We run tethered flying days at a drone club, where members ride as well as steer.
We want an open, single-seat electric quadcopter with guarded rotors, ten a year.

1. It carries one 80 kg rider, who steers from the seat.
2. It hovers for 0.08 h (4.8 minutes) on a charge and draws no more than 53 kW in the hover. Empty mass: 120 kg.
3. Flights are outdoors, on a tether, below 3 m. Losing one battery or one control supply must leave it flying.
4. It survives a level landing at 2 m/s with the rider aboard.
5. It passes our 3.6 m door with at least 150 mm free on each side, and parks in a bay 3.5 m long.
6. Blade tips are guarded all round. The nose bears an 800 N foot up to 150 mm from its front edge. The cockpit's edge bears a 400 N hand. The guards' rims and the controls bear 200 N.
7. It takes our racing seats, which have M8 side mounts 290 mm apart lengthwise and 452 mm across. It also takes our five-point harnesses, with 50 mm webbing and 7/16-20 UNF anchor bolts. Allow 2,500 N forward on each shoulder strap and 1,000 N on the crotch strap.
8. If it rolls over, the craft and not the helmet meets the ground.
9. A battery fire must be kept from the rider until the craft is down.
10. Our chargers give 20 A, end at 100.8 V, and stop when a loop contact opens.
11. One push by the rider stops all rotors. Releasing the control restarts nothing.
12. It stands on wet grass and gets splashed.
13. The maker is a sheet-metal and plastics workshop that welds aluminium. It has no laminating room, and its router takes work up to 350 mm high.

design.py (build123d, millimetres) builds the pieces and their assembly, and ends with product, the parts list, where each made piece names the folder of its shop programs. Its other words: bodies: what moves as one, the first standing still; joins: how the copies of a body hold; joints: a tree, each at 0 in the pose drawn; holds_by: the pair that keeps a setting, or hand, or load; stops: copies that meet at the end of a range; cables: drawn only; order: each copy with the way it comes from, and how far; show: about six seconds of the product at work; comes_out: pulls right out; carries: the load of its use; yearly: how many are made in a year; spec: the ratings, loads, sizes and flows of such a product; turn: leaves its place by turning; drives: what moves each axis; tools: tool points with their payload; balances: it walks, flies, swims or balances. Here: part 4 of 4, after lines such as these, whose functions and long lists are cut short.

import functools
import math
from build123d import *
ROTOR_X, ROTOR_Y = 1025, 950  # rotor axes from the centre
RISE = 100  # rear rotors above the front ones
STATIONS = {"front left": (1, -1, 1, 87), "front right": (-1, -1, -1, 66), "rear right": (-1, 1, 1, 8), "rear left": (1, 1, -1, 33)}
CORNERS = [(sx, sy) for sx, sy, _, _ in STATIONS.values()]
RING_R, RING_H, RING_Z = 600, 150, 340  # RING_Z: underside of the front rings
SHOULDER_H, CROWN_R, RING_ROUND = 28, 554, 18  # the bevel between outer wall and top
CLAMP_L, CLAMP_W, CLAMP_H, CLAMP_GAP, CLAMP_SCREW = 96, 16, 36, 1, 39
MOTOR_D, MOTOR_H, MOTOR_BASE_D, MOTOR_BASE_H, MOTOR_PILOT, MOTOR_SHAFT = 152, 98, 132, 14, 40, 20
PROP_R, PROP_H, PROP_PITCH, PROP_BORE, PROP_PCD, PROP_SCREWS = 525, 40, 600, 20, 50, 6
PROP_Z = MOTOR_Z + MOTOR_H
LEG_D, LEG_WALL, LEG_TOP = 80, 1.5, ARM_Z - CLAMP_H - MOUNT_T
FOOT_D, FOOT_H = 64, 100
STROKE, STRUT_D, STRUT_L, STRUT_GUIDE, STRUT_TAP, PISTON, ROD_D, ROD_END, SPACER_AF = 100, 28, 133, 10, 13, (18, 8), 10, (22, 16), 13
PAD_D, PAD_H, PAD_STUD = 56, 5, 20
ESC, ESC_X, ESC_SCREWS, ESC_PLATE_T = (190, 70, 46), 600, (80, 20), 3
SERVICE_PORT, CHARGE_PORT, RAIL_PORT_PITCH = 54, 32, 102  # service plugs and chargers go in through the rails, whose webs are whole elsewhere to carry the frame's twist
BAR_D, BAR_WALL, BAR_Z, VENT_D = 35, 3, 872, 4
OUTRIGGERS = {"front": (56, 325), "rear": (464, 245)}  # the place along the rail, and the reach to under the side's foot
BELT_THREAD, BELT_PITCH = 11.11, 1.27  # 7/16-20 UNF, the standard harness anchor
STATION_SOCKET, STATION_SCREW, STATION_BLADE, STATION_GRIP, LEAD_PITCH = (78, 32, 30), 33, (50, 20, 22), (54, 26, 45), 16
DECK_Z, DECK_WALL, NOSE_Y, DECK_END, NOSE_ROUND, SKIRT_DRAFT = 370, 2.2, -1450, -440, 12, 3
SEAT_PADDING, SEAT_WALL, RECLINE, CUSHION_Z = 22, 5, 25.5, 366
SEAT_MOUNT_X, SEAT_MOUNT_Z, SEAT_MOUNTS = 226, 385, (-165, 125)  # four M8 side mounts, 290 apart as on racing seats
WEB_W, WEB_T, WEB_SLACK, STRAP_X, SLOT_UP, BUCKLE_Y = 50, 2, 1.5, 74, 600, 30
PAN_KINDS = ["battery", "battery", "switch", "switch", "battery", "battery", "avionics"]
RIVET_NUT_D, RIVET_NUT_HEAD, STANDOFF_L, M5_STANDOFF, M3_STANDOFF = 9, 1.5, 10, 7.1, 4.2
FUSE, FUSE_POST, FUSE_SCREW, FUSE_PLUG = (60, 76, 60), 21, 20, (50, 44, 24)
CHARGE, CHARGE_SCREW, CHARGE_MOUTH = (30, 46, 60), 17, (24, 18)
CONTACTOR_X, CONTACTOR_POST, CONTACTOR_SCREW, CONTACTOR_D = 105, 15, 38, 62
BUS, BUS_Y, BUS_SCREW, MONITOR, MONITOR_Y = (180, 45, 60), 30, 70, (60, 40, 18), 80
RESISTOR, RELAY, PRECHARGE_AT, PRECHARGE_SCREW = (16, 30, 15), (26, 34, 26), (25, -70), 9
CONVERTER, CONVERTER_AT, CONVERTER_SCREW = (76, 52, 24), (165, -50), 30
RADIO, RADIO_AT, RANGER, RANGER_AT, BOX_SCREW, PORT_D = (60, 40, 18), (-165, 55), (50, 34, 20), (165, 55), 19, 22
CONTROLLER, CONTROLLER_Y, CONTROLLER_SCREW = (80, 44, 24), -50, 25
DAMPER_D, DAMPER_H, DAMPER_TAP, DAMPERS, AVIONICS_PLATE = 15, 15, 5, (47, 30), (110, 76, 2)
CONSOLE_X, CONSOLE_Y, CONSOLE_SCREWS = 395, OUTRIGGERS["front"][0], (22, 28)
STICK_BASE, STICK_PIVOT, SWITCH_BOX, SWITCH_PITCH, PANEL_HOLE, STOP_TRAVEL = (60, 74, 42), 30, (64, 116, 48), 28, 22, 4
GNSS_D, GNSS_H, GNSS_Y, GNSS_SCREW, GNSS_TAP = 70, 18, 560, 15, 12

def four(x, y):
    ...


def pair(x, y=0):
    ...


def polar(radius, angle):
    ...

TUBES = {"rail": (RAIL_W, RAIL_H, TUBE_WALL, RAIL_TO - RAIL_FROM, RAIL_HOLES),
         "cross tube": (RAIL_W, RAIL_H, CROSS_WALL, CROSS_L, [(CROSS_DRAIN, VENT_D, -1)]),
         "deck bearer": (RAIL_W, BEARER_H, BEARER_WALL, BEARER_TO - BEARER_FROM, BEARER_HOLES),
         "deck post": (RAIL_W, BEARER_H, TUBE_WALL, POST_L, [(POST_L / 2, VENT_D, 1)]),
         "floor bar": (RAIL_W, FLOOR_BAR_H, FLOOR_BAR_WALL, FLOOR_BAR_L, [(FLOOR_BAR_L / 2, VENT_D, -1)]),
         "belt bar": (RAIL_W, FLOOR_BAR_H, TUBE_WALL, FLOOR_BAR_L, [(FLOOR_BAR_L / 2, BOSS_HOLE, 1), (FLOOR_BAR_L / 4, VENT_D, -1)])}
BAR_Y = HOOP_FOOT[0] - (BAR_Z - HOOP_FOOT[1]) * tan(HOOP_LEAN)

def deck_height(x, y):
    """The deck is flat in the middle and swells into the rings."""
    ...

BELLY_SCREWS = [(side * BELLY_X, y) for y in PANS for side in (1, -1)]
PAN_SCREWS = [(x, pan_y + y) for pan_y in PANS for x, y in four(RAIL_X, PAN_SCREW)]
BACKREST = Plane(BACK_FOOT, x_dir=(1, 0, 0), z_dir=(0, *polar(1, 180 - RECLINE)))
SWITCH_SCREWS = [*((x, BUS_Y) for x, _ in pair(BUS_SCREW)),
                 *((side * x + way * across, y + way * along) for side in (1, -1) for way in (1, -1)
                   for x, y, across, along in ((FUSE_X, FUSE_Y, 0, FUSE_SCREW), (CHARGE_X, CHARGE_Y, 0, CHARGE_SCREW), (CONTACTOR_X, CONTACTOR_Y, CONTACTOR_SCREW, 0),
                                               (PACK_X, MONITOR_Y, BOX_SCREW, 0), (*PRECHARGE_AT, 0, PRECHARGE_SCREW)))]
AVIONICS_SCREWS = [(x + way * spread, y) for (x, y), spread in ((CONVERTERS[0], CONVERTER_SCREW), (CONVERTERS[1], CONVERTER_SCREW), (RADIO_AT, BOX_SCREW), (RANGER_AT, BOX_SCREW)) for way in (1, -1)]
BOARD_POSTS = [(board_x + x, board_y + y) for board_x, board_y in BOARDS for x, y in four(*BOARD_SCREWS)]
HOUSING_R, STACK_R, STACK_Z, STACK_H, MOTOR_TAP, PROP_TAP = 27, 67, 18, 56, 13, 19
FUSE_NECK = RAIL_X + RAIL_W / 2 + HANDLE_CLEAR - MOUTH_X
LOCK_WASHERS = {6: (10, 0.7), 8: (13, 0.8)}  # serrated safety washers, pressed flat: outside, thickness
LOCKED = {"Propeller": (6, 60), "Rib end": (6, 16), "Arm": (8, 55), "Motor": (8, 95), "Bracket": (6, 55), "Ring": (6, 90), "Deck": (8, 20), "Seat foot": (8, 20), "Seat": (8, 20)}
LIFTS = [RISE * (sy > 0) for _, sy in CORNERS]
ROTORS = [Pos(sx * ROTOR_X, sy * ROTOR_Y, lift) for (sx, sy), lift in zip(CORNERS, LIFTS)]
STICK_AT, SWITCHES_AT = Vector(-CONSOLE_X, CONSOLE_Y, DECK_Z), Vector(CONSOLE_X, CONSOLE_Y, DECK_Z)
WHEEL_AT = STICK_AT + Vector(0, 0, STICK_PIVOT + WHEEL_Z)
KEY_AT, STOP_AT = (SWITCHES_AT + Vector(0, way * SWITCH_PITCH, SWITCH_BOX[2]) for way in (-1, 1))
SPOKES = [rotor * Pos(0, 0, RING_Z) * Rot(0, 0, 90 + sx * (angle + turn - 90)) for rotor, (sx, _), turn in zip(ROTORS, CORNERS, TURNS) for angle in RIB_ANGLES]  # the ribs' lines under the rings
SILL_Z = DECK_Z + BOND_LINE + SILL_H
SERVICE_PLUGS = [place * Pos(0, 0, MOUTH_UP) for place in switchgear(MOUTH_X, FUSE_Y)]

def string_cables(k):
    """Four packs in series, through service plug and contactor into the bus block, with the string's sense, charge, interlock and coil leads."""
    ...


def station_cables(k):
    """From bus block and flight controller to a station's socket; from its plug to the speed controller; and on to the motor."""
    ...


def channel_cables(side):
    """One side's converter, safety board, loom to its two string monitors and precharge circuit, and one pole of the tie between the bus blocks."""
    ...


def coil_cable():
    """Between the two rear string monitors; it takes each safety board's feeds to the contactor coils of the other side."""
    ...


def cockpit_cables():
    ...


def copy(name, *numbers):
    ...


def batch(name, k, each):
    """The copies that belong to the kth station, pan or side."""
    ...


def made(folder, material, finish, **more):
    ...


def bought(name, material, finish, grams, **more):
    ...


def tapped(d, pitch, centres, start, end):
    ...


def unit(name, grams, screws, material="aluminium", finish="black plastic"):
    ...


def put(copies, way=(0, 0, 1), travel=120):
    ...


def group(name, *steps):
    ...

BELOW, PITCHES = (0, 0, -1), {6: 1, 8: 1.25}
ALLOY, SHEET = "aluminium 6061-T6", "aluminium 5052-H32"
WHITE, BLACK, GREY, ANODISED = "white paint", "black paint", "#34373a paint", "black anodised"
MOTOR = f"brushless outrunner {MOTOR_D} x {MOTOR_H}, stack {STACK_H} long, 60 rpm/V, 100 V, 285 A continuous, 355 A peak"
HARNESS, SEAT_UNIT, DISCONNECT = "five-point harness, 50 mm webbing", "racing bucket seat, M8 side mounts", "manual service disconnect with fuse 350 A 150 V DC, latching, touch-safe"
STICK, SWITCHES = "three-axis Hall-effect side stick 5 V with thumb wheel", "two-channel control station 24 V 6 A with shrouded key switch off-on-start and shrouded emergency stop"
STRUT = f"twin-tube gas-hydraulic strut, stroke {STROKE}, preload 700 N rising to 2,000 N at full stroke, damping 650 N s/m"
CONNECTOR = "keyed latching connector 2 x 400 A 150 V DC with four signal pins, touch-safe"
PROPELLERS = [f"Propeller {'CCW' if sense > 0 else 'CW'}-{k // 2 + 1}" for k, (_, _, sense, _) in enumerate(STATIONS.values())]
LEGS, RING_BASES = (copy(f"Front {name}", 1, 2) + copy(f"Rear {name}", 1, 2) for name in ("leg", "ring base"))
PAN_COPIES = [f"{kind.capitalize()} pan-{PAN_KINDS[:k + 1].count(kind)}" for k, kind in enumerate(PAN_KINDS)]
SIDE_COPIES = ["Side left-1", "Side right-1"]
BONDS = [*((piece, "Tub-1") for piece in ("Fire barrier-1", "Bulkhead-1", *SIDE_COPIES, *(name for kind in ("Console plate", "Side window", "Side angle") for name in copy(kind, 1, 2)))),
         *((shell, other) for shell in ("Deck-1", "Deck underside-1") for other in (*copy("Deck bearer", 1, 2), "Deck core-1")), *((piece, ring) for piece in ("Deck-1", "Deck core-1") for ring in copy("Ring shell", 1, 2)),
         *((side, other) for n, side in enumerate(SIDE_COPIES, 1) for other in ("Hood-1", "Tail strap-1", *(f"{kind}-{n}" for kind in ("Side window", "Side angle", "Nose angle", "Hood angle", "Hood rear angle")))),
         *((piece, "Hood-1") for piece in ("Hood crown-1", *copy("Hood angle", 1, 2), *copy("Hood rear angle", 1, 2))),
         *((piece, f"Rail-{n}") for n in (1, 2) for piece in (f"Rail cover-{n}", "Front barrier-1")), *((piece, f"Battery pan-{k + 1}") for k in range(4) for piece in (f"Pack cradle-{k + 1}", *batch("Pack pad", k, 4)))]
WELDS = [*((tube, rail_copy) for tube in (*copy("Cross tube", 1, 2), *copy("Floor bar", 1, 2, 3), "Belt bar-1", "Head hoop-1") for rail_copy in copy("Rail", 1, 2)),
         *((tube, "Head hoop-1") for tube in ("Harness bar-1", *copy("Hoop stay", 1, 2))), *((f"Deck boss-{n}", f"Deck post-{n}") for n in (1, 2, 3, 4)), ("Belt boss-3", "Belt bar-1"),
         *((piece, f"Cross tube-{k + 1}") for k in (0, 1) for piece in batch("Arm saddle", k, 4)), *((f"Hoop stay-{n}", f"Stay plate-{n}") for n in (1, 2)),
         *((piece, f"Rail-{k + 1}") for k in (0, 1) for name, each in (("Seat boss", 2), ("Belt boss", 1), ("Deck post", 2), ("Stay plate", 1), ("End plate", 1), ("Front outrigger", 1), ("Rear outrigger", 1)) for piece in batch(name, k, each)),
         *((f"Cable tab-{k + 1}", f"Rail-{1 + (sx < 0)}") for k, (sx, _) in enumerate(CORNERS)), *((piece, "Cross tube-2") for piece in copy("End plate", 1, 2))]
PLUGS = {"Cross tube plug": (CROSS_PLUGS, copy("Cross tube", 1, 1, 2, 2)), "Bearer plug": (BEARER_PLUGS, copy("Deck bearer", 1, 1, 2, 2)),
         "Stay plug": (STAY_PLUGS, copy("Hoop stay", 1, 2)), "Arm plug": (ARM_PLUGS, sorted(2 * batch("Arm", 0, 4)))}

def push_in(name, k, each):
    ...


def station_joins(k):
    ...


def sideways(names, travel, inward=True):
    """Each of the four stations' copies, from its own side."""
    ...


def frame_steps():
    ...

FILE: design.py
def keel_steps():
    """Each pan is fitted out on the bench and screwed under the rails by itself, while the frame stands on trestles. The keel is wired, and later serviced, from above."""
    steps = []
    for k, (name, kind) in enumerate(zip(PAN_COPIES, PAN_KINDS)):
        j, fittings = PAN_KINDS[:k].count(kind), [{"put": [name]}, put(batch("Belly standoff", k, 2), travel=30)]
        if kind == "battery":
            fittings += [put(f"Pack cradle-{j + 1}"), put(batch("Pack pad", j, 4)), put(batch("Battery pack", j, 4)), {"put": batch("Pack strap", j, 4), "in_place": "threaded"}]
        elif kind == "switch":
            fittings += [put([piece for unit_name in ("Service socket", "Charge socket", "Contactor", "String monitor") for piece in batch(unit_name, j, 2)]),
                         put([f"{unit_name}-{j + 1}" for unit_name in ("Bus block", "Precharge resistor", "Precharge relay")]), put(batch("Switchgear screw", j, len(SWITCH_SCREWS)), BELOW, 30)]
        else:
            fittings += [put(batch("Board standoff", 0, len(BOARD_POSTS)), BELOW, 30), put(["Converter-1", "Converter-2", "Radio-1", "Range sensor-1", *batch("Damper", 0, 4)]),
                         put(batch("Avionics screw", 0, len(AVIONICS_SCREWS)) + batch("Damper foot screw", 0, 4), BELOW, 30),
                         group("autopilot", {"put": ["Avionics plate-1"]}, put("Flight controller-1"), put(batch("Flight controller screw", 0, 2), BELOW, 30)), put("@autopilot"),
                         put(batch("Damper screw", 0, 4)), put(copy("Safety board", 1, 2)), put(copy("Board cover", 1, 2)), put(batch("Board screw", 0, len(BOARD_POSTS)))]
        steps += [group(f"pan {k + 1}", *fittings), put(f"@pan {k + 1}", BELOW), put(batch("Pan screw", k, 4), BELOW, 30)]
    return [*steps, group("belly", {"put": ["Belly-1"]}, put(batch("Belly washer", 0, len(BELLY_SCREWS)))), put("@belly", BELOW, 30), put(batch("Belly screw", 0, len(BELLY_SCREWS)), BELOW, 30)]


def socket_steps():
    """The front barrier goes over the wired front packs. The front stations' leads come up through it before their sockets are fitted, from above, and wired."""
    sockets = [{"put": [f"Station socket-{k + 1}"], "path": [[-30 * CORNERS[k][0], 0, 0], [0, 0, 200]]} for k in (0, 1)]
    return [put("Front barrier-1"), *sockets, *sideways(lambda k: [] if LIFTS[k] else batch("Socket screw", k, 2), 30),
            *sideways(lambda k: [f"Station plug-{k + 1}"], 40)]


def rib_steps(j):
    """A rib slides in between the ears; its nuts go in through the open side of the channel."""
    spoke = Plane(SPOKES[j])
    screws, nuts = (zip(batch(name, j, 2), (1, -1)) for name in ("Rib screw", "Rib nut"))
    return [put(f"Ring rib-{j + 1}", spoke.x_dir, 40), *(put(name, (0, 0, way), 30) for name, way in screws),
            *({"put": [name], "path": [[0, 0, -12 * way], list(spoke.y_dir * 30)]} for name, way in nuts)]


def ring_group(k):
    n = k + 1
    return group(f"ring {n}", {"put": [RING_BASES[k]]}, put(f"Ring core-{n}"), put([f"Ring insert-{n}", *batch("Rib insert", k, 2)]), put(f"Ring liner-{n}", travel=200), put(f"Ring shell-{n}", travel=200))


def station_steps(k):
    n, out = k + 1, (CORNERS[k][0], 0, 0)
    motor = [f"Motor {part}-{n}" for part in ("base", "stator", "bell", "magnets")] + batch("Motor bearing", k, 2)
    spacer = [put(f"Strut spacer-{k - 1}", travel=30)] if LIFTS[k] else []
    over_arm, *under_arm = batch("Light clamp", k, 3)
    return [group(f"arm {n}", {"put": [f"Arm-{n}"]}, put(f"Lead cleat-{n}", out, 160), *push_in("Arm plug", k, 2)), put(f"@arm {n}", out, ROTOR_X),
            group(f"root cap {n}", {"put": [f"Root cap-{n}"]}, put(f"Arm dowel-{n}", BELOW, 80)), put(f"@root cap {n}"), put([f"Arm cap-{n}", f"Light cap-{n}"]), put(batch("Arm screw", k, 4), BELOW, 60),
            group(f"foot {n}", {"put": [f"Strut body-{n}", f"Strut rod-{n}"]}, *spacer, put(f"Foot-{n}", BELOW, 200), put(f"Foot pad-{n}", BELOW, 30)),
            group(f"leg {n}", {"put": [f"Leg plate-{n}"]}, put(LEGS[k], BELOW), put(f"@foot {n}", BELOW, 260), put(f"Strut screw-{n}", travel=30)),
            put([*batch("Upper clamp", k, 2), over_arm]), put(f"Motor plate-{n}"), put(motor), put(batch("Lower clamp", k, 2) + under_arm, BELOW), put(f"Motor pin-{n}", BELOW, 80), put(f"@leg {n}", BELOW), put(batch("Motor screw", k, 4), BELOW),
            group(f"controller {n}", {"put": [f"Speed controller-{n}"]}, put(f"Controller bracket-{n}"), put(batch("Controller screw", k, 4))),
            put(f"@controller {n}", BELOW), put(batch("Bracket screw", k, 2), BELOW), *rib_steps(2 * k), *rib_steps(2 * k + 1)]


def ring_steps():
    """The front rings come on with the deck, the rear ones by themselves."""
    bearers = [step for k in (0, 1) for step in (group(f"bearer {k + 1}", {"put": [f"Deck bearer-{k + 1}"]}, *push_in("Bearer plug", k, 2)), put(f"@bearer {k + 1}", travel=60))]
    deck = group("deck", {"put": ["Deck underside-1"]}, put("Deck core-1"), *bearers, put("Deck-1"), *(step for k in (0, 1) for step in (ring_group(k), put(f"@ring {k + 1}", (CORNERS[k][0], 0, 0), 300))))
    return [deck, put("@deck", travel=250), put(batch("Deck screw", 0, 4), travel=60), *(step for k in (2, 3) for step in (ring_group(k), put(f"@ring {k + 1}", travel=250))),
            put(batch("Ring screw", 0, 8) + batch("Rib end screw", 0, 8), BELOW)]


def cabin_steps():
    """The cabin's four screws hang in its flange, and find their holes in the outriggers as it is lowered."""
    sides = [step for n, name, sx in zip((1, 2), SIDE_COPIES, (1, -1))
             for step in (group(f"nose {n}", {"put": [f"Nose angle-{n}"]}, put(f"Nose nut-{n}", travel=10)),
                          group(f"side {n}", {"put": [name]}, put(f"Side window-{n}", (-sx, 0, 0), 40), put(f"@nose {n}", BELOW, 40)), put(f"@side {n}", (sx, 0, 0), 300))]
    cabin = group("cabin", {"put": ["Tub-1"]}, put(["Fire barrier-1", *batch("Console plate", 0, 2)], BELOW),
                  group("bulkhead", {"put": ["Bulkhead-1"]}, put(batch("Grommet", 0, 2), (0, -1, 0), 20), put("Satellite receiver-1"), put(copy("Receiver screw", 1, 2), BELOW, 30)), put("@bulkhead"),
                  put(["Stick base-1", "Stick grip-1", "Climb wheel-1"]), put(["Switch box-1", "Key-1", "Stop button-1"]), put("Display-1"), put(batch("Console screw", 0, 8) + copy("Display screw", 1, 2), BELOW, 30),
                  put(batch("Cabin washer", 0, 4), travel=30), put(batch("Cabin screw", 0, 4), travel=30), put(copy("Side angle", 1, 2)), *sides, put("Tail strap-1", (0, -1, 0), 30), put(copy("Hood angle", 1, 2) + copy("Hood rear angle", 1, 2)), put("Hood-1", travel=300), put("Hood crown-1", travel=300))
    return [cabin, put("@cabin", travel=900), put(batch("Cabin nut", 0, 4), BELOW, 20),
            put(copy("Nose washer", 1, 2), BELOW, 40), put(copy("Nose screw", 1, 2), BELOW, 40), put(batch("Boss seal", 0, 7), travel=20)]


def seat_steps():
    brackets = [step for k, sx in enumerate((1, -1)) for step in (put(f"Seat bracket-{k + 1}", (sx, 0, 0)), put(batch("Seat screw", k, 2), (sx, 0, 0)))]
    return [group("seat", {"put": ["Seat shell-1", "Seat padding-1"]}, *brackets), put("@seat", (0, -1, 0.7), 1200), put(batch("Seat foot screw", 0, 4), travel=30),
            put(batch("Harness anchor", 0, 3), travel=30), put(batch("Belt bolt", 0, 3), travel=30), {"put": ["Harness webbing-1"], "in_place": "threaded"},
            put(["Harness buckle-1", *batch("Lap adjuster", 0, 2)]), put(batch("Chest adjuster", 0, 2), BACKREST.z_dir)]


product = {
    "name": "Single-seat passenger quadcopter",
    "yearly": 10,
    "pieces": {
        **{name.capitalize(): made(name.replace(" ", "_"), ALLOY, BLACK) for name in (*TUBES, "head hoop", "hoop stay", "harness bar", "arm saddle", "seat boss", "belt boss", "cable tab")},
        "Deck boss": made("seat_boss", ALLOY, BLACK),
        **{f"{end.capitalize()} outrigger": made(f"{end}_outrigger", SHEET, BLACK) for end in OUTRIGGERS},
        "Fire barrier": made("fire_barrier", "titanium grade 2", "titanium"),
        "Front barrier": made("front_barrier", "titanium grade 2", "titanium"),
        "Arm": made("arm", "aluminium 7075-T6", ANODISED),
        **{name.capitalize(): made(name.replace(" ", "_"), ALLOY, ANODISED) for name in ("arm cap", "root cap", "motor plate", "crush plate", "controller bracket", "console plate")},
        **{name: made("clamp_half", ALLOY, ANODISED) for name in ("Upper clamp", "Lower clamp")},
        "Ring rib": made("ring_rib", SHEET, ANODISED),
        "Lead cleat": made("lead_cleat", "rubber EPDM", "black rubber"),
        **{name.capitalize(): made(name.replace(" ", "_"), ALLOY, WHITE) for name in ("leg plate", "front leg", "rear leg")},
        "Foot": made("foot", "acetal (POM)", "white plastic"),  # UV-stabilised; it keeps its play in the leg when wet
        "Propeller CW": made("propeller_cw", "maple", BLACK),
        "Propeller CCW": made("propeller_ccw", "maple", BLACK),
        **{name.capitalize(): made(name.replace(" ", "_"), ALLOY, "aluminium") for name in ("ring insert", "rib insert")},
        **{name.capitalize(): made(name.replace(" ", "_"), "ABS", WHITE) for name in ("front ring base", "rear ring base", "deck", "deck underside", "belly")},
        **{name.capitalize(): made(name.replace(" ", "_"), "foam", "grey foam") for name in ("deck core", "ring core", "pack cradle", "pack pad")},
        **{name.capitalize(): made(name.replace(" ", "_"), "ABS", "black plastic") for name in ("ring liner", "tub", "bulkhead", "rail cover", "side angle", "hood angle", "hood rear angle", "tail strap")},
        **{name.capitalize(): made(name.replace(" ", "_"), "ABS", WHITE, inside=BLACK) for name in ("ring shell", "side left", "side right")},
        "Side window": made("side_window", "acrylic", "#16181b plastic"),
        "Hood": made("hood", "ABS", GREY),
        "Hood crown": made("hood_crown", "ABS", GREY),
        "Seat bracket": made("seat_bracket", SHEET, BLACK),
        **{name.capitalize(): made(name.replace(" ", "_"), SHEET, "aluminium") for name in ("battery pan", "switch pan", "avionics pan", "avionics plate", "nose angle")},
        "Safety board": made("safety_board", "FR4", "green plastic"),
        "Board cover": made("board_cover", "PA12", "black plastic"),
        "Stay plate": made("stay_plate", ALLOY, BLACK),
        **{f"Light {name}": made(f"light_{name}", ALLOY, ANODISED) for name in ("clamp", "cap")},
        "End plate": made("end_plate", ALLOY, BLACK),
        "Motor base": bought(MOTOR, "aluminium", ANODISED, 515, threads=tapped(8, 1.25, four(CLAMP_SCREW, CLAMP_SCREW), 0, MOTOR_TAP)),
        "Motor stator": bought(MOTOR, "copper", "copper", 2200),
        "Motor bearing": bought(MOTOR, "steel", "steel", 69),

        "Motor bell": bought(MOTOR, "aluminium", ANODISED, 1015,
                             threads=tapped(6, 1, [polar(PROP_PCD / 2, 360 * k / PROP_SCREWS) for k in range(PROP_SCREWS)], MOTOR_H, MOTOR_H - PROP_TAP)),
        "Motor magnets": bought(MOTOR, "steel", "nickel", 735),
        "Speed controller": unit("brushless speed controller 120 V 400 A, potted, CAN", 925, four(*ESC_SCREWS), finish=ANODISED),
        "Battery pack": bought("lithium polymer pack 6S 22.2 V 20 Ah 25 C with cell monitor, balancer, thermistor and shrouded terminals, no cut-out", "plastic", "#23262b plastic", 2400),
        "Pack strap": bought("hook-and-loop battery strap 25 x 600", "fabric", "black fabric", 14),
        "Service socket": unit(DISCONNECT, 130, pair(0, FUSE_SCREW), "plastic"),
        "Service plug": bought(DISCONNECT, "plastic", "orange plastic", 170),
        "Charge socket": unit("charge socket 120 V DC with fuse 25 A and interlock pin, touch-safe", 60, pair(0, CHARGE_SCREW), "plastic"),
        "Charge cap": bought(f"blanking grommet {CHARGE_PORT} with pull tab", "rubber", "black rubber", 5),
        "Contactor": unit("sealed contactor 350 A 120 V DC, coil 12 V 0.3 A", 400, pair(CONTACTOR_SCREW), "plastic"),
        "Bus block": unit("covered two-pole distribution block 700 A 150 V DC with two outlet fuses 350 A", 360, pair(BUS_SCREW), "plastic"),
        "String monitor": unit("battery management unit for 24 cells 12 V 0.5 W: protection by warning, balancing and charge interlock, CAN", 70, pair(BOX_SCREW), "plastic"),
        "Precharge resistor": unit("resistor 47 ohm 25 W, aluminium housed", 14, pair(0, PRECHARGE_SCREW), finish="brass"),
        "Precharge relay": unit("sealed relay 10 A 120 V DC, coil 12 V 0.1 A", 35, pair(0, PRECHARGE_SCREW), "plastic"),
        "Station socket": unit(CONNECTOR, 80, pair(STATION_SCREW), "plastic"),
        "Station plug": bought(CONNECTOR, "plastic", "orange plastic", 80),
        "Converter": unit("isolated converter 60 to 120 V in, 12 V 5 A out, fused, with remote on-off", 150, pair(CONVERTER_SCREW), finish="aluminium"),
        "Display": unit("sealed CAN display 5 V 1.5 W for charge, temperature and height, with armed lamp and 100 dB sounder", 140, pair(BOX_SCREW), "plastic"),
        "Radio": unit("telemetry radio 2.4 GHz 5 V 1 W", 45, pair(BOX_SCREW), "plastic"),
        "Range sensor": unit("laser range sensor 5 V 0.7 W", 35, pair(BOX_SCREW), "plastic"),
        "Flight controller": unit("sealed flight controller 5 V 2.5 W, two isolated supply inputs, three inertial sensors, barometer", 75, pair(CONTROLLER_SCREW), "plastic", "orange plastic"),
        "Damper": bought("silicone gel damper 15 x 15, 0.6 N/mm, M4 inside at both ends", "silicone", "black rubber", 6, threads=tapped(4, 0.7, [(0, 0)], 0, DAMPER_TAP) + tapped(4, 0.7, [(0, 0)], DAMPER_H, DAMPER_H - DAMPER_TAP)),
        "Satellite receiver": bought("satellite receiver with compass 5 V 0.5 W", "plastic", "black plastic", 50, threads=tapped(5, 0.8, pair(GNSS_SCREW), 0, GNSS_TAP)),
        "Stick base": unit(STICK, 180, four(*CONSOLE_SCREWS), "plastic"),
        "Stick grip": bought(STICK, "plastic", "black plastic", 105),
        "Climb wheel": bought(STICK, "plastic", "grey plastic", 5),
        "Switch box": unit(SWITCHES, 170, four(*CONSOLE_SCREWS), "plastic"),
        "Key": bought(SWITCHES, "steel", "nickel", 40),
        "Stop button": bought(SWITCHES, "plastic", "red plastic", 30),
        "Seat shell": bought(SEAT_UNIT, "glass laminate", "black plastic", 4300,
                             threads=[{"male": False, "d": 8, "pitch": 1.25, "from": [side * SEAT_MOUNT_X, y, SEAT_MOUNT_Z], "to": [side * (SEAT_MOUNT_X - 20), y, SEAT_MOUNT_Z]} for side in (1, -1) for y in SEAT_MOUNTS]),
        "Seat padding": bought(SEAT_UNIT, "foam", "#8e1016 fabric", 1200),
        "Harness webbing": bought(HARNESS, "fabric", "black fabric", 420),
        "Harness buckle": bought(HARNESS, "aluminium", ANODISED, 240),
        "Chest adjuster": bought(HARNESS, "steel", "zinc steel", 45),
        "Lap adjuster": bought(HARNESS, "steel", "blackened steel", 45),
        "Harness anchor": bought(HARNESS, "steel", "zinc steel", 80),
        "Belt bolt": bought("harness bolt 7/16-20 UNF x 3/4", "steel", "zinc steel", 25, threads=[{"male": True, "d": BELT_THREAD, "pitch": BELT_PITCH, "from": [0, 0, 0], "to": [0, 0, -19]}]),
        "Foot pad": bought("rubber foot pad 56 with M10 stud", "rubber", "black rubber", 35, threads=[{"male": True, "d": 10, "pitch": 1.5, "from": [0, 0, PAD_H], "to": [0, 0, PAD_H + PAD_STUD]}]),
        "Strut body": bought(STRUT, "aluminium", ANODISED, 165, threads=tapped(8, 1.25, [(0, 0)], 0, -STRUT_TAP)),
        "Strut rod": bought(STRUT, "steel", "chrome", 110, threads=tapped(10, 1.5, [(0, 0)], 0, STRUT_TAP)),
        "Strut spacer": bought("hexagon spacer M8 x 100, male and female", "aluminium", "aluminium", 39,
                               threads=[*tapped(8, 1.25, [(0, 0)], RISE, RISE - STRUT_TAP), {"male": True, "d": 8, "pitch": 1.25, "from": [0, 0, 0], "to": [0, 0, 2 - STRUT_TAP]}]),
        **{name: bought(f"ribbed tube plug {size}", "LDPE", "black plastic", grams, flexible=True)
           for name, size, grams in (("Cross tube plug", "100 x 40 x 3", 10), ("Bearer plug", "40 x 25 x 3", 3), ("Stay plug", "20 x 20 x 1.5", 1.5), ("Arm plug", "60 x 1.8", 7))},
        "Grommet": bought("grommet 20 x 14", "rubber", "black rubber", 2),
        "Motor pin": bought("slotted spring pin ISO 8752 8x70", "spring steel", "blackened steel", 16),
        "Boss seal": bought("sealing washer 27.5 x 46 x 2", "rubber EPDM", "black rubber", 2.5),
        "Cabin washer": bought("large washer ISO 7093 M6", "steel", "zinc steel", 2.8),
        "Rivet nut": bought("blind rivet nut M6, flat head", "aluminium", "aluminium", 2, threads=tapped(6, 1, [(0, 0)], -RIVET_NUT_HEAD, 12)),
        **{f"{name} screw": {"bought": f"socket cap screw M{d}x{length} with captive serrated washer", "material": "steel", "finish": "blackened steel",
                             "threads": [{"male": True, "d": d, "pitch": PITCHES[d], "from": [0, 0, 0], "to": [0, 0, LOCK_WASHERS[d][1] - length]}]} for name, (d, length) in LOCKED.items()},
        # Screws with neither safety washer nor lock nut are set with thread locker, which is not drawn
        **{name: {"bought": size} for size, names in {
            "ISO4762 M3x30": ["Board screw"], "ISO4762 M5x12": ["Receiver screw"],
            "ISO7380 M4x6": ["Damper screw", "Damper foot screw"], "ISO7380 M4x8": ["Switchgear screw", "Avionics screw", "Flight controller screw", "Display screw"],
            "ISO7380 M4x10": ["Controller screw", "Socket screw"], "ISO7380 M4x12": ["Console screw"], "ISO7380 M5x10": ["Belly screw", "Nose screw"], "ISO7380 M6x16": ["Pan screw"],
            "ISO7380 M6x20": ["Cabin screw"], "ISO7380 M8x16": ["Strut screw"], "ISO7089 M5": ["Belly washer", "Nose washer"], "ISO2338 8x70": ["Arm dowel"],
            "CLINCH M5": ["Nose nut"], "STANDOFF M3x10": ["Board standoff"], "STANDOFF M5x10": ["Belly standoff"]}.items() for name in names},
        "Rib screw": {"bought": "ISO4762 M6x16"},
        **{name: {"bought": "ISO7040 M6", "finish": "blackened steel"} for name in ("Rib nut", "Cabin nut")},
    },
    "bodies": {"airframe": [],
               **{f"{name} rotor": [f"Motor bell-{k + 1}", f"Motor magnets-{k + 1}", PROPELLERS[k], f"Crush plate-{k + 1}", *batch("Propeller screw", k, PROP_SCREWS)]
                  for k, name in enumerate(STATIONS)},
               **{f"{name} plug": [f"Service plug-{k + 1}"] for k, name in enumerate(STATIONS)},
               **{f"{name} foot": [f"{piece}-{k + 1}" for piece in ("Foot", "Foot pad", "Strut rod")] for k, name in enumerate(STATIONS)},
               "stick": ["Stick grip-1"], "climb wheel": ["Climb wheel-1"], "key": ["Key-1"], "stop button": ["Stop button-1"]},
    # The frame and the legs are TIG welded. The main clamps' screws are tightened to 7 N m, the light clamps' to 3 N m, propeller screws to 4 N m.
    # The front barrier is bonded with heat-proof silicone, which also fills its slots round the leads.
    # Shells are bonded with methacrylate, and to metal with polyurethane. Each lists its own paint, but they are filled and painted once bonded
    "joins": [*([*two, "weld"] for two in WELDS), *([*two, "glue"] for two in BONDS), *(join for k in range(4) for join in station_joins(k)),
              *([f"{name}-{k + 1}", tube, "press"] for name, (_, tubes) in PLUGS.items() for k, tube in enumerate(tubes)),
              *([f"Rivet nut-{k + 1}", f"Rail-{1 + (x < 0)}", "crimp"] for k, (x, _) in enumerate(PAN_SCREWS)), *([f"Charge cap-{k + 1}", f"Rail-{1 + (sx < 0)}", "snap"] for k, (sx, _) in enumerate(CORNERS)),
              *([piece, name, "press"] for k, name in enumerate(PAN_COPIES) for piece in batch("Belly standoff", k, 2)), *([piece, "Avionics pan-1", "press"] for piece in batch("Board standoff", 0, len(BOARD_POSTS))),
              *([f"Nose nut-{n}", f"Nose angle-{n}", "press"] for n in (1, 2)), *([f"Boss seal-{n}", piece, "press"] for n, piece in enumerate(batch("Seat boss", 0, 4) + batch("Belt boss", 0, 3), 1)),
              *([piece, other, "tie"] for k in range(4) for j, piece in enumerate(batch("Pack strap", k, 4))  # the straps close by hook and loop
                for other in (f"Battery pan-{k + 1}", *(pack_copy for pack_copy, (sx, _) in zip(batch("Battery pack", k, 4), CORNERS) if (sx > 0) == (j < 2))))],
    "joints": [*({"name": name, "type": "hinge", "on": "airframe", "moves": f"{name} rotor", "at": list((rotor * Pos(0, 0, PROP_Z)).position), "axis": [0, 0, sense]}
                 for (name, (_, _, sense, _)), rotor in zip(STATIONS.items(), ROTORS)),
               *({"name": f"{name} plug", "type": "slide", "on": "airframe", "moves": f"{name} plug", "at": list(place.position), "axis": list(Plane(place).x_dir), "range": [0, FUSE_PLUG[0] + FUSE_NECK],
                  "comes_out": True, "holds_by": [f"Service plug-{k + 1}", f"Service socket-{k + 1}"]} for k, (name, place) in enumerate(zip(STATIONS, SERVICE_PLUGS))),
               # At rest a foot bears less than its strut's preload. In a landing the gas stiffens as the damping fades, so the strut's force stays nearly even. The leg's bore is greased, so that the foot slides under side load too.
               *({"name": f"{name} foot", "type": "slide", "on": "airframe", "moves": f"{name} foot", "at": [x, y, PAD_H + FOOT_H], "axis": [0, 0, 1], "range": [0, STROKE], "holds_by": "load"}
                 for name, (x, y) in zip(STATIONS, four(ROTOR_X, ROTOR_Y))),
               # Stick and wheel keep no setting: springs inside the unit return them to the middle
               {"name": "stick", "type": "ball", "on": "airframe", "moves": "stick", "at": list(STICK_AT + Vector(0, 0, STICK_PIVOT)), "axis": [0, 0, 1],
                "range": {"tilt": [-15, 15], "lean": [-15, 15], "turn": [-20, 20]}, "holds_by": ["Stick grip-1", "Stick base-1"]},
               {"name": "climb", "type": "hinge", "on": "stick", "moves": "climb wheel", "at": list(WHEEL_AT), "axis": [1, 0, 0], "range": [-30, 30], "holds_by": ["Climb wheel-1", "Stick grip-1"]},
               {"name": "key", "type": "hinge", "on": "airframe", "moves": "key", "at": list(KEY_AT), "axis": [0, 0, -1], "range": [0, 120], "holds_by": ["Key-1", "Switch box-1"]},
               {"name": "stop", "type": "slide", "on": "airframe", "moves": "stop button", "at": list(STOP_AT), "axis": [0, 0, -1], "range": [0, STOP_TRAVEL], "holds_by": ["Stop button-1", "Switch box-1"]}],
    "stops": [{"joint": f"{name} foot", "at": end, "between": [f"Strut rod-{k + 1}", f"Strut body-{k + 1}"]} for k, name in enumerate(STATIONS) for end in (0, STROKE)],
    # The motors drive directly: rated at 285 A, peak at 355 A. The controllers hold them to 4,350 rpm, for the blade tips' sake.
    "drives": [{"joint": name, "by": [f"Motor stator-{k + 1}", f"Motor magnets-{k + 1}"], "rated": 45, "peak": 56, "speed": 26100, "brake": False} for k, name in enumerate(STATIONS)],
    "tools": [{"on": "Seat padding-1", "at": [0, 150, CUSHION_Z], "payload_kg": 80}],
    "balances": True,
    # Rails:
    #   88.8 V (100.8 V full), four strings of four packs, 160 A each in the hover and 350 A at peak, in 35 mm2 leads. Each goes through its service plug with fuse 350 A
    #     and its 350 A contactor to a bus block. The two blocks are tied, so all strings feed all rotors, and any two of them carry the hover, at 340 A each.
    #     Each block feeds two 400 A speed controllers, each through its own 350 A fuse and its station's plug.
    #   Each string is charged at 20 A through its own socket with fuse 25 A, which lies behind the service plug and ahead of the open contactor.
    #   12 V, 5 A, twice: the left and the right channel each have a converter on their rear charge socket (J1) and a safety board, and share no part but the case of key and stop button and, behind diodes, the contactor coils.
    #   5 V, 2 A, twice: each board's regulator feeds one input of the flight controller (J3), which feeds its sensors and the display.
    # Motors: three 25 mm2 phase leads from each speed controller, which commutates without sensors and has one screened CAN lead to the flight controller.
    # Each board's loom (J4) goes to the two string monitors of its side, and through their sockets to two contactor coils (0.3 A and a fuse each) and one precharge relay.
    #   A lead between the rear monitors takes its feeds, fused too, to the other side's two coils. The two boards' feeds meet in diodes at each coil, so that either board holds all four.
    # Key and stop button have contacts of their own for each board (J2). Key off: both converters are off and everything behind the contactors is dead. Key on: the avionics run.
    #   Key held at start: the precharge relays fill the bus through 47 ohm each. When it is within 5 % of every string and the wheel is at rest, the flight controller lets
    #   each board's relay pull in; that holds itself and feeds all four contactors. The stop button drops both relays and cuts all four drives; releasing it starts nothing.
    #   The flight controller also withholds its permit while any two strings differ by more than 1.5 V.
    # Each pack's cells and thermistor go along a chain of sense leads to its string's monitor, and by CAN to the flight controller. Nothing opens in flight:
    #   the display warns at 30 % charge or 60 C, and at 15 % the controller lands.
    # Each monitor stops the charger through a lead to the interlock pins of its charge socket: it closes that loop only with the key on and every cell within its limits.
    # Stick, display, satellite receiver, range sensor and radio each have one lead to the flight controller. The cabin's leads unplug at their units, and pass its grommets so.
    # Lugs, boots, cable ties, the coils' diodes and the small latching plugs are not drawn
    "cables": [*(run for k in range(4) for run in string_cables(k) + station_cables(k)), *channel_cables(1), *channel_cables(-1), coil_cable(), *cockpit_cables()],
    "order": [*frame_steps(), *(step for k in range(4) for step in station_steps(k)), *keel_steps(), *socket_steps(), *ring_steps(), *cabin_steps(), *seat_steps(),
              put(PROPELLERS), put(batch("Crush plate", 0, 4)), put(batch("Propeller screw", 0, 4 * PROP_SCREWS)),
              *sideways(lambda k: [f"Service plug-{k + 1}", f"Charge cap-{k + 1}"], 110)],
    "show": [{"move": {"key": 120}, "seconds": 0.6},
             {"move": {"key": 90, "climb": 30, **{name: 540 for name in STATIONS}}, "seconds": 1.6},
             {"move": {"climb": 0, "stick.lean": -15, **dict(zip(STATIONS, (1260, 1260, 1440, 1440)))}, "seconds": 1.4, "steady": True},
             {"move": {"stick.lean": 0, "stick.tilt": -15, **dict(zip(STATIONS, (2160, 1980, 2160, 2340)))}, "seconds": 1.4, "steady": True},
             {"move": {"stick.tilt": 0, **{name: 2880 for name in STATIONS}}, "seconds": 1.4, "steady": True}],
    "carries": [{"on": ["Seat padding-1"], "newtons": 1000}],
    # The loads are peak thrust, a landing at 2 m/s, the shoulder straps' pull at 16 g, a step on the deck's middle and on its wing, a hand on the sill and a hand on a ring.
    "spec": {"grams": 120000, "size": [2 * (ROTOR_X + RING_R), 2 * (ROTOR_Y + RING_R), None], "volts": 100.8, "watts": 53000, "run_hours": 0.08, "sink_m_per_s": 2,
             "loads": [*({"on": name, "newtons": 900, "way": [0, 0, 1], "at": list((rotor * Pos(0, 0, PROP_Z)).position)} for name, rotor in zip(PROPELLERS, ROTORS)),
                       {"on": "Leg plate-4", "newtons": 2200, "way": [0, 0, 1], "at": [ROTOR_X, ROTOR_Y, LEG_TOP + RISE]},
                       *({"on": "Harness bar-1", "newtons": 2500, "way": [0, -1, 0], "at": [side * STRAP_X, BAR_Y, BAR_Z]} for side in (1, -1)),
                       *({"on": "Deck-1", "newtons": 800, "way": list(BELOW), "at": [x, -1300, DECK_Z + deck_height(x, -1300)]} for x in (0, 400)),
                       {"on": "Side left-1", "newtons": 400, "way": list(BELOW), "at": [460, 100, SILL_Z]},
                       {"on": "Ring shell-4", "newtons": 200, "way": list(BELOW), "at": [ROTOR_X + CROWN_R, ROTOR_Y, RING_Z + RISE + RING_H]}]},
}
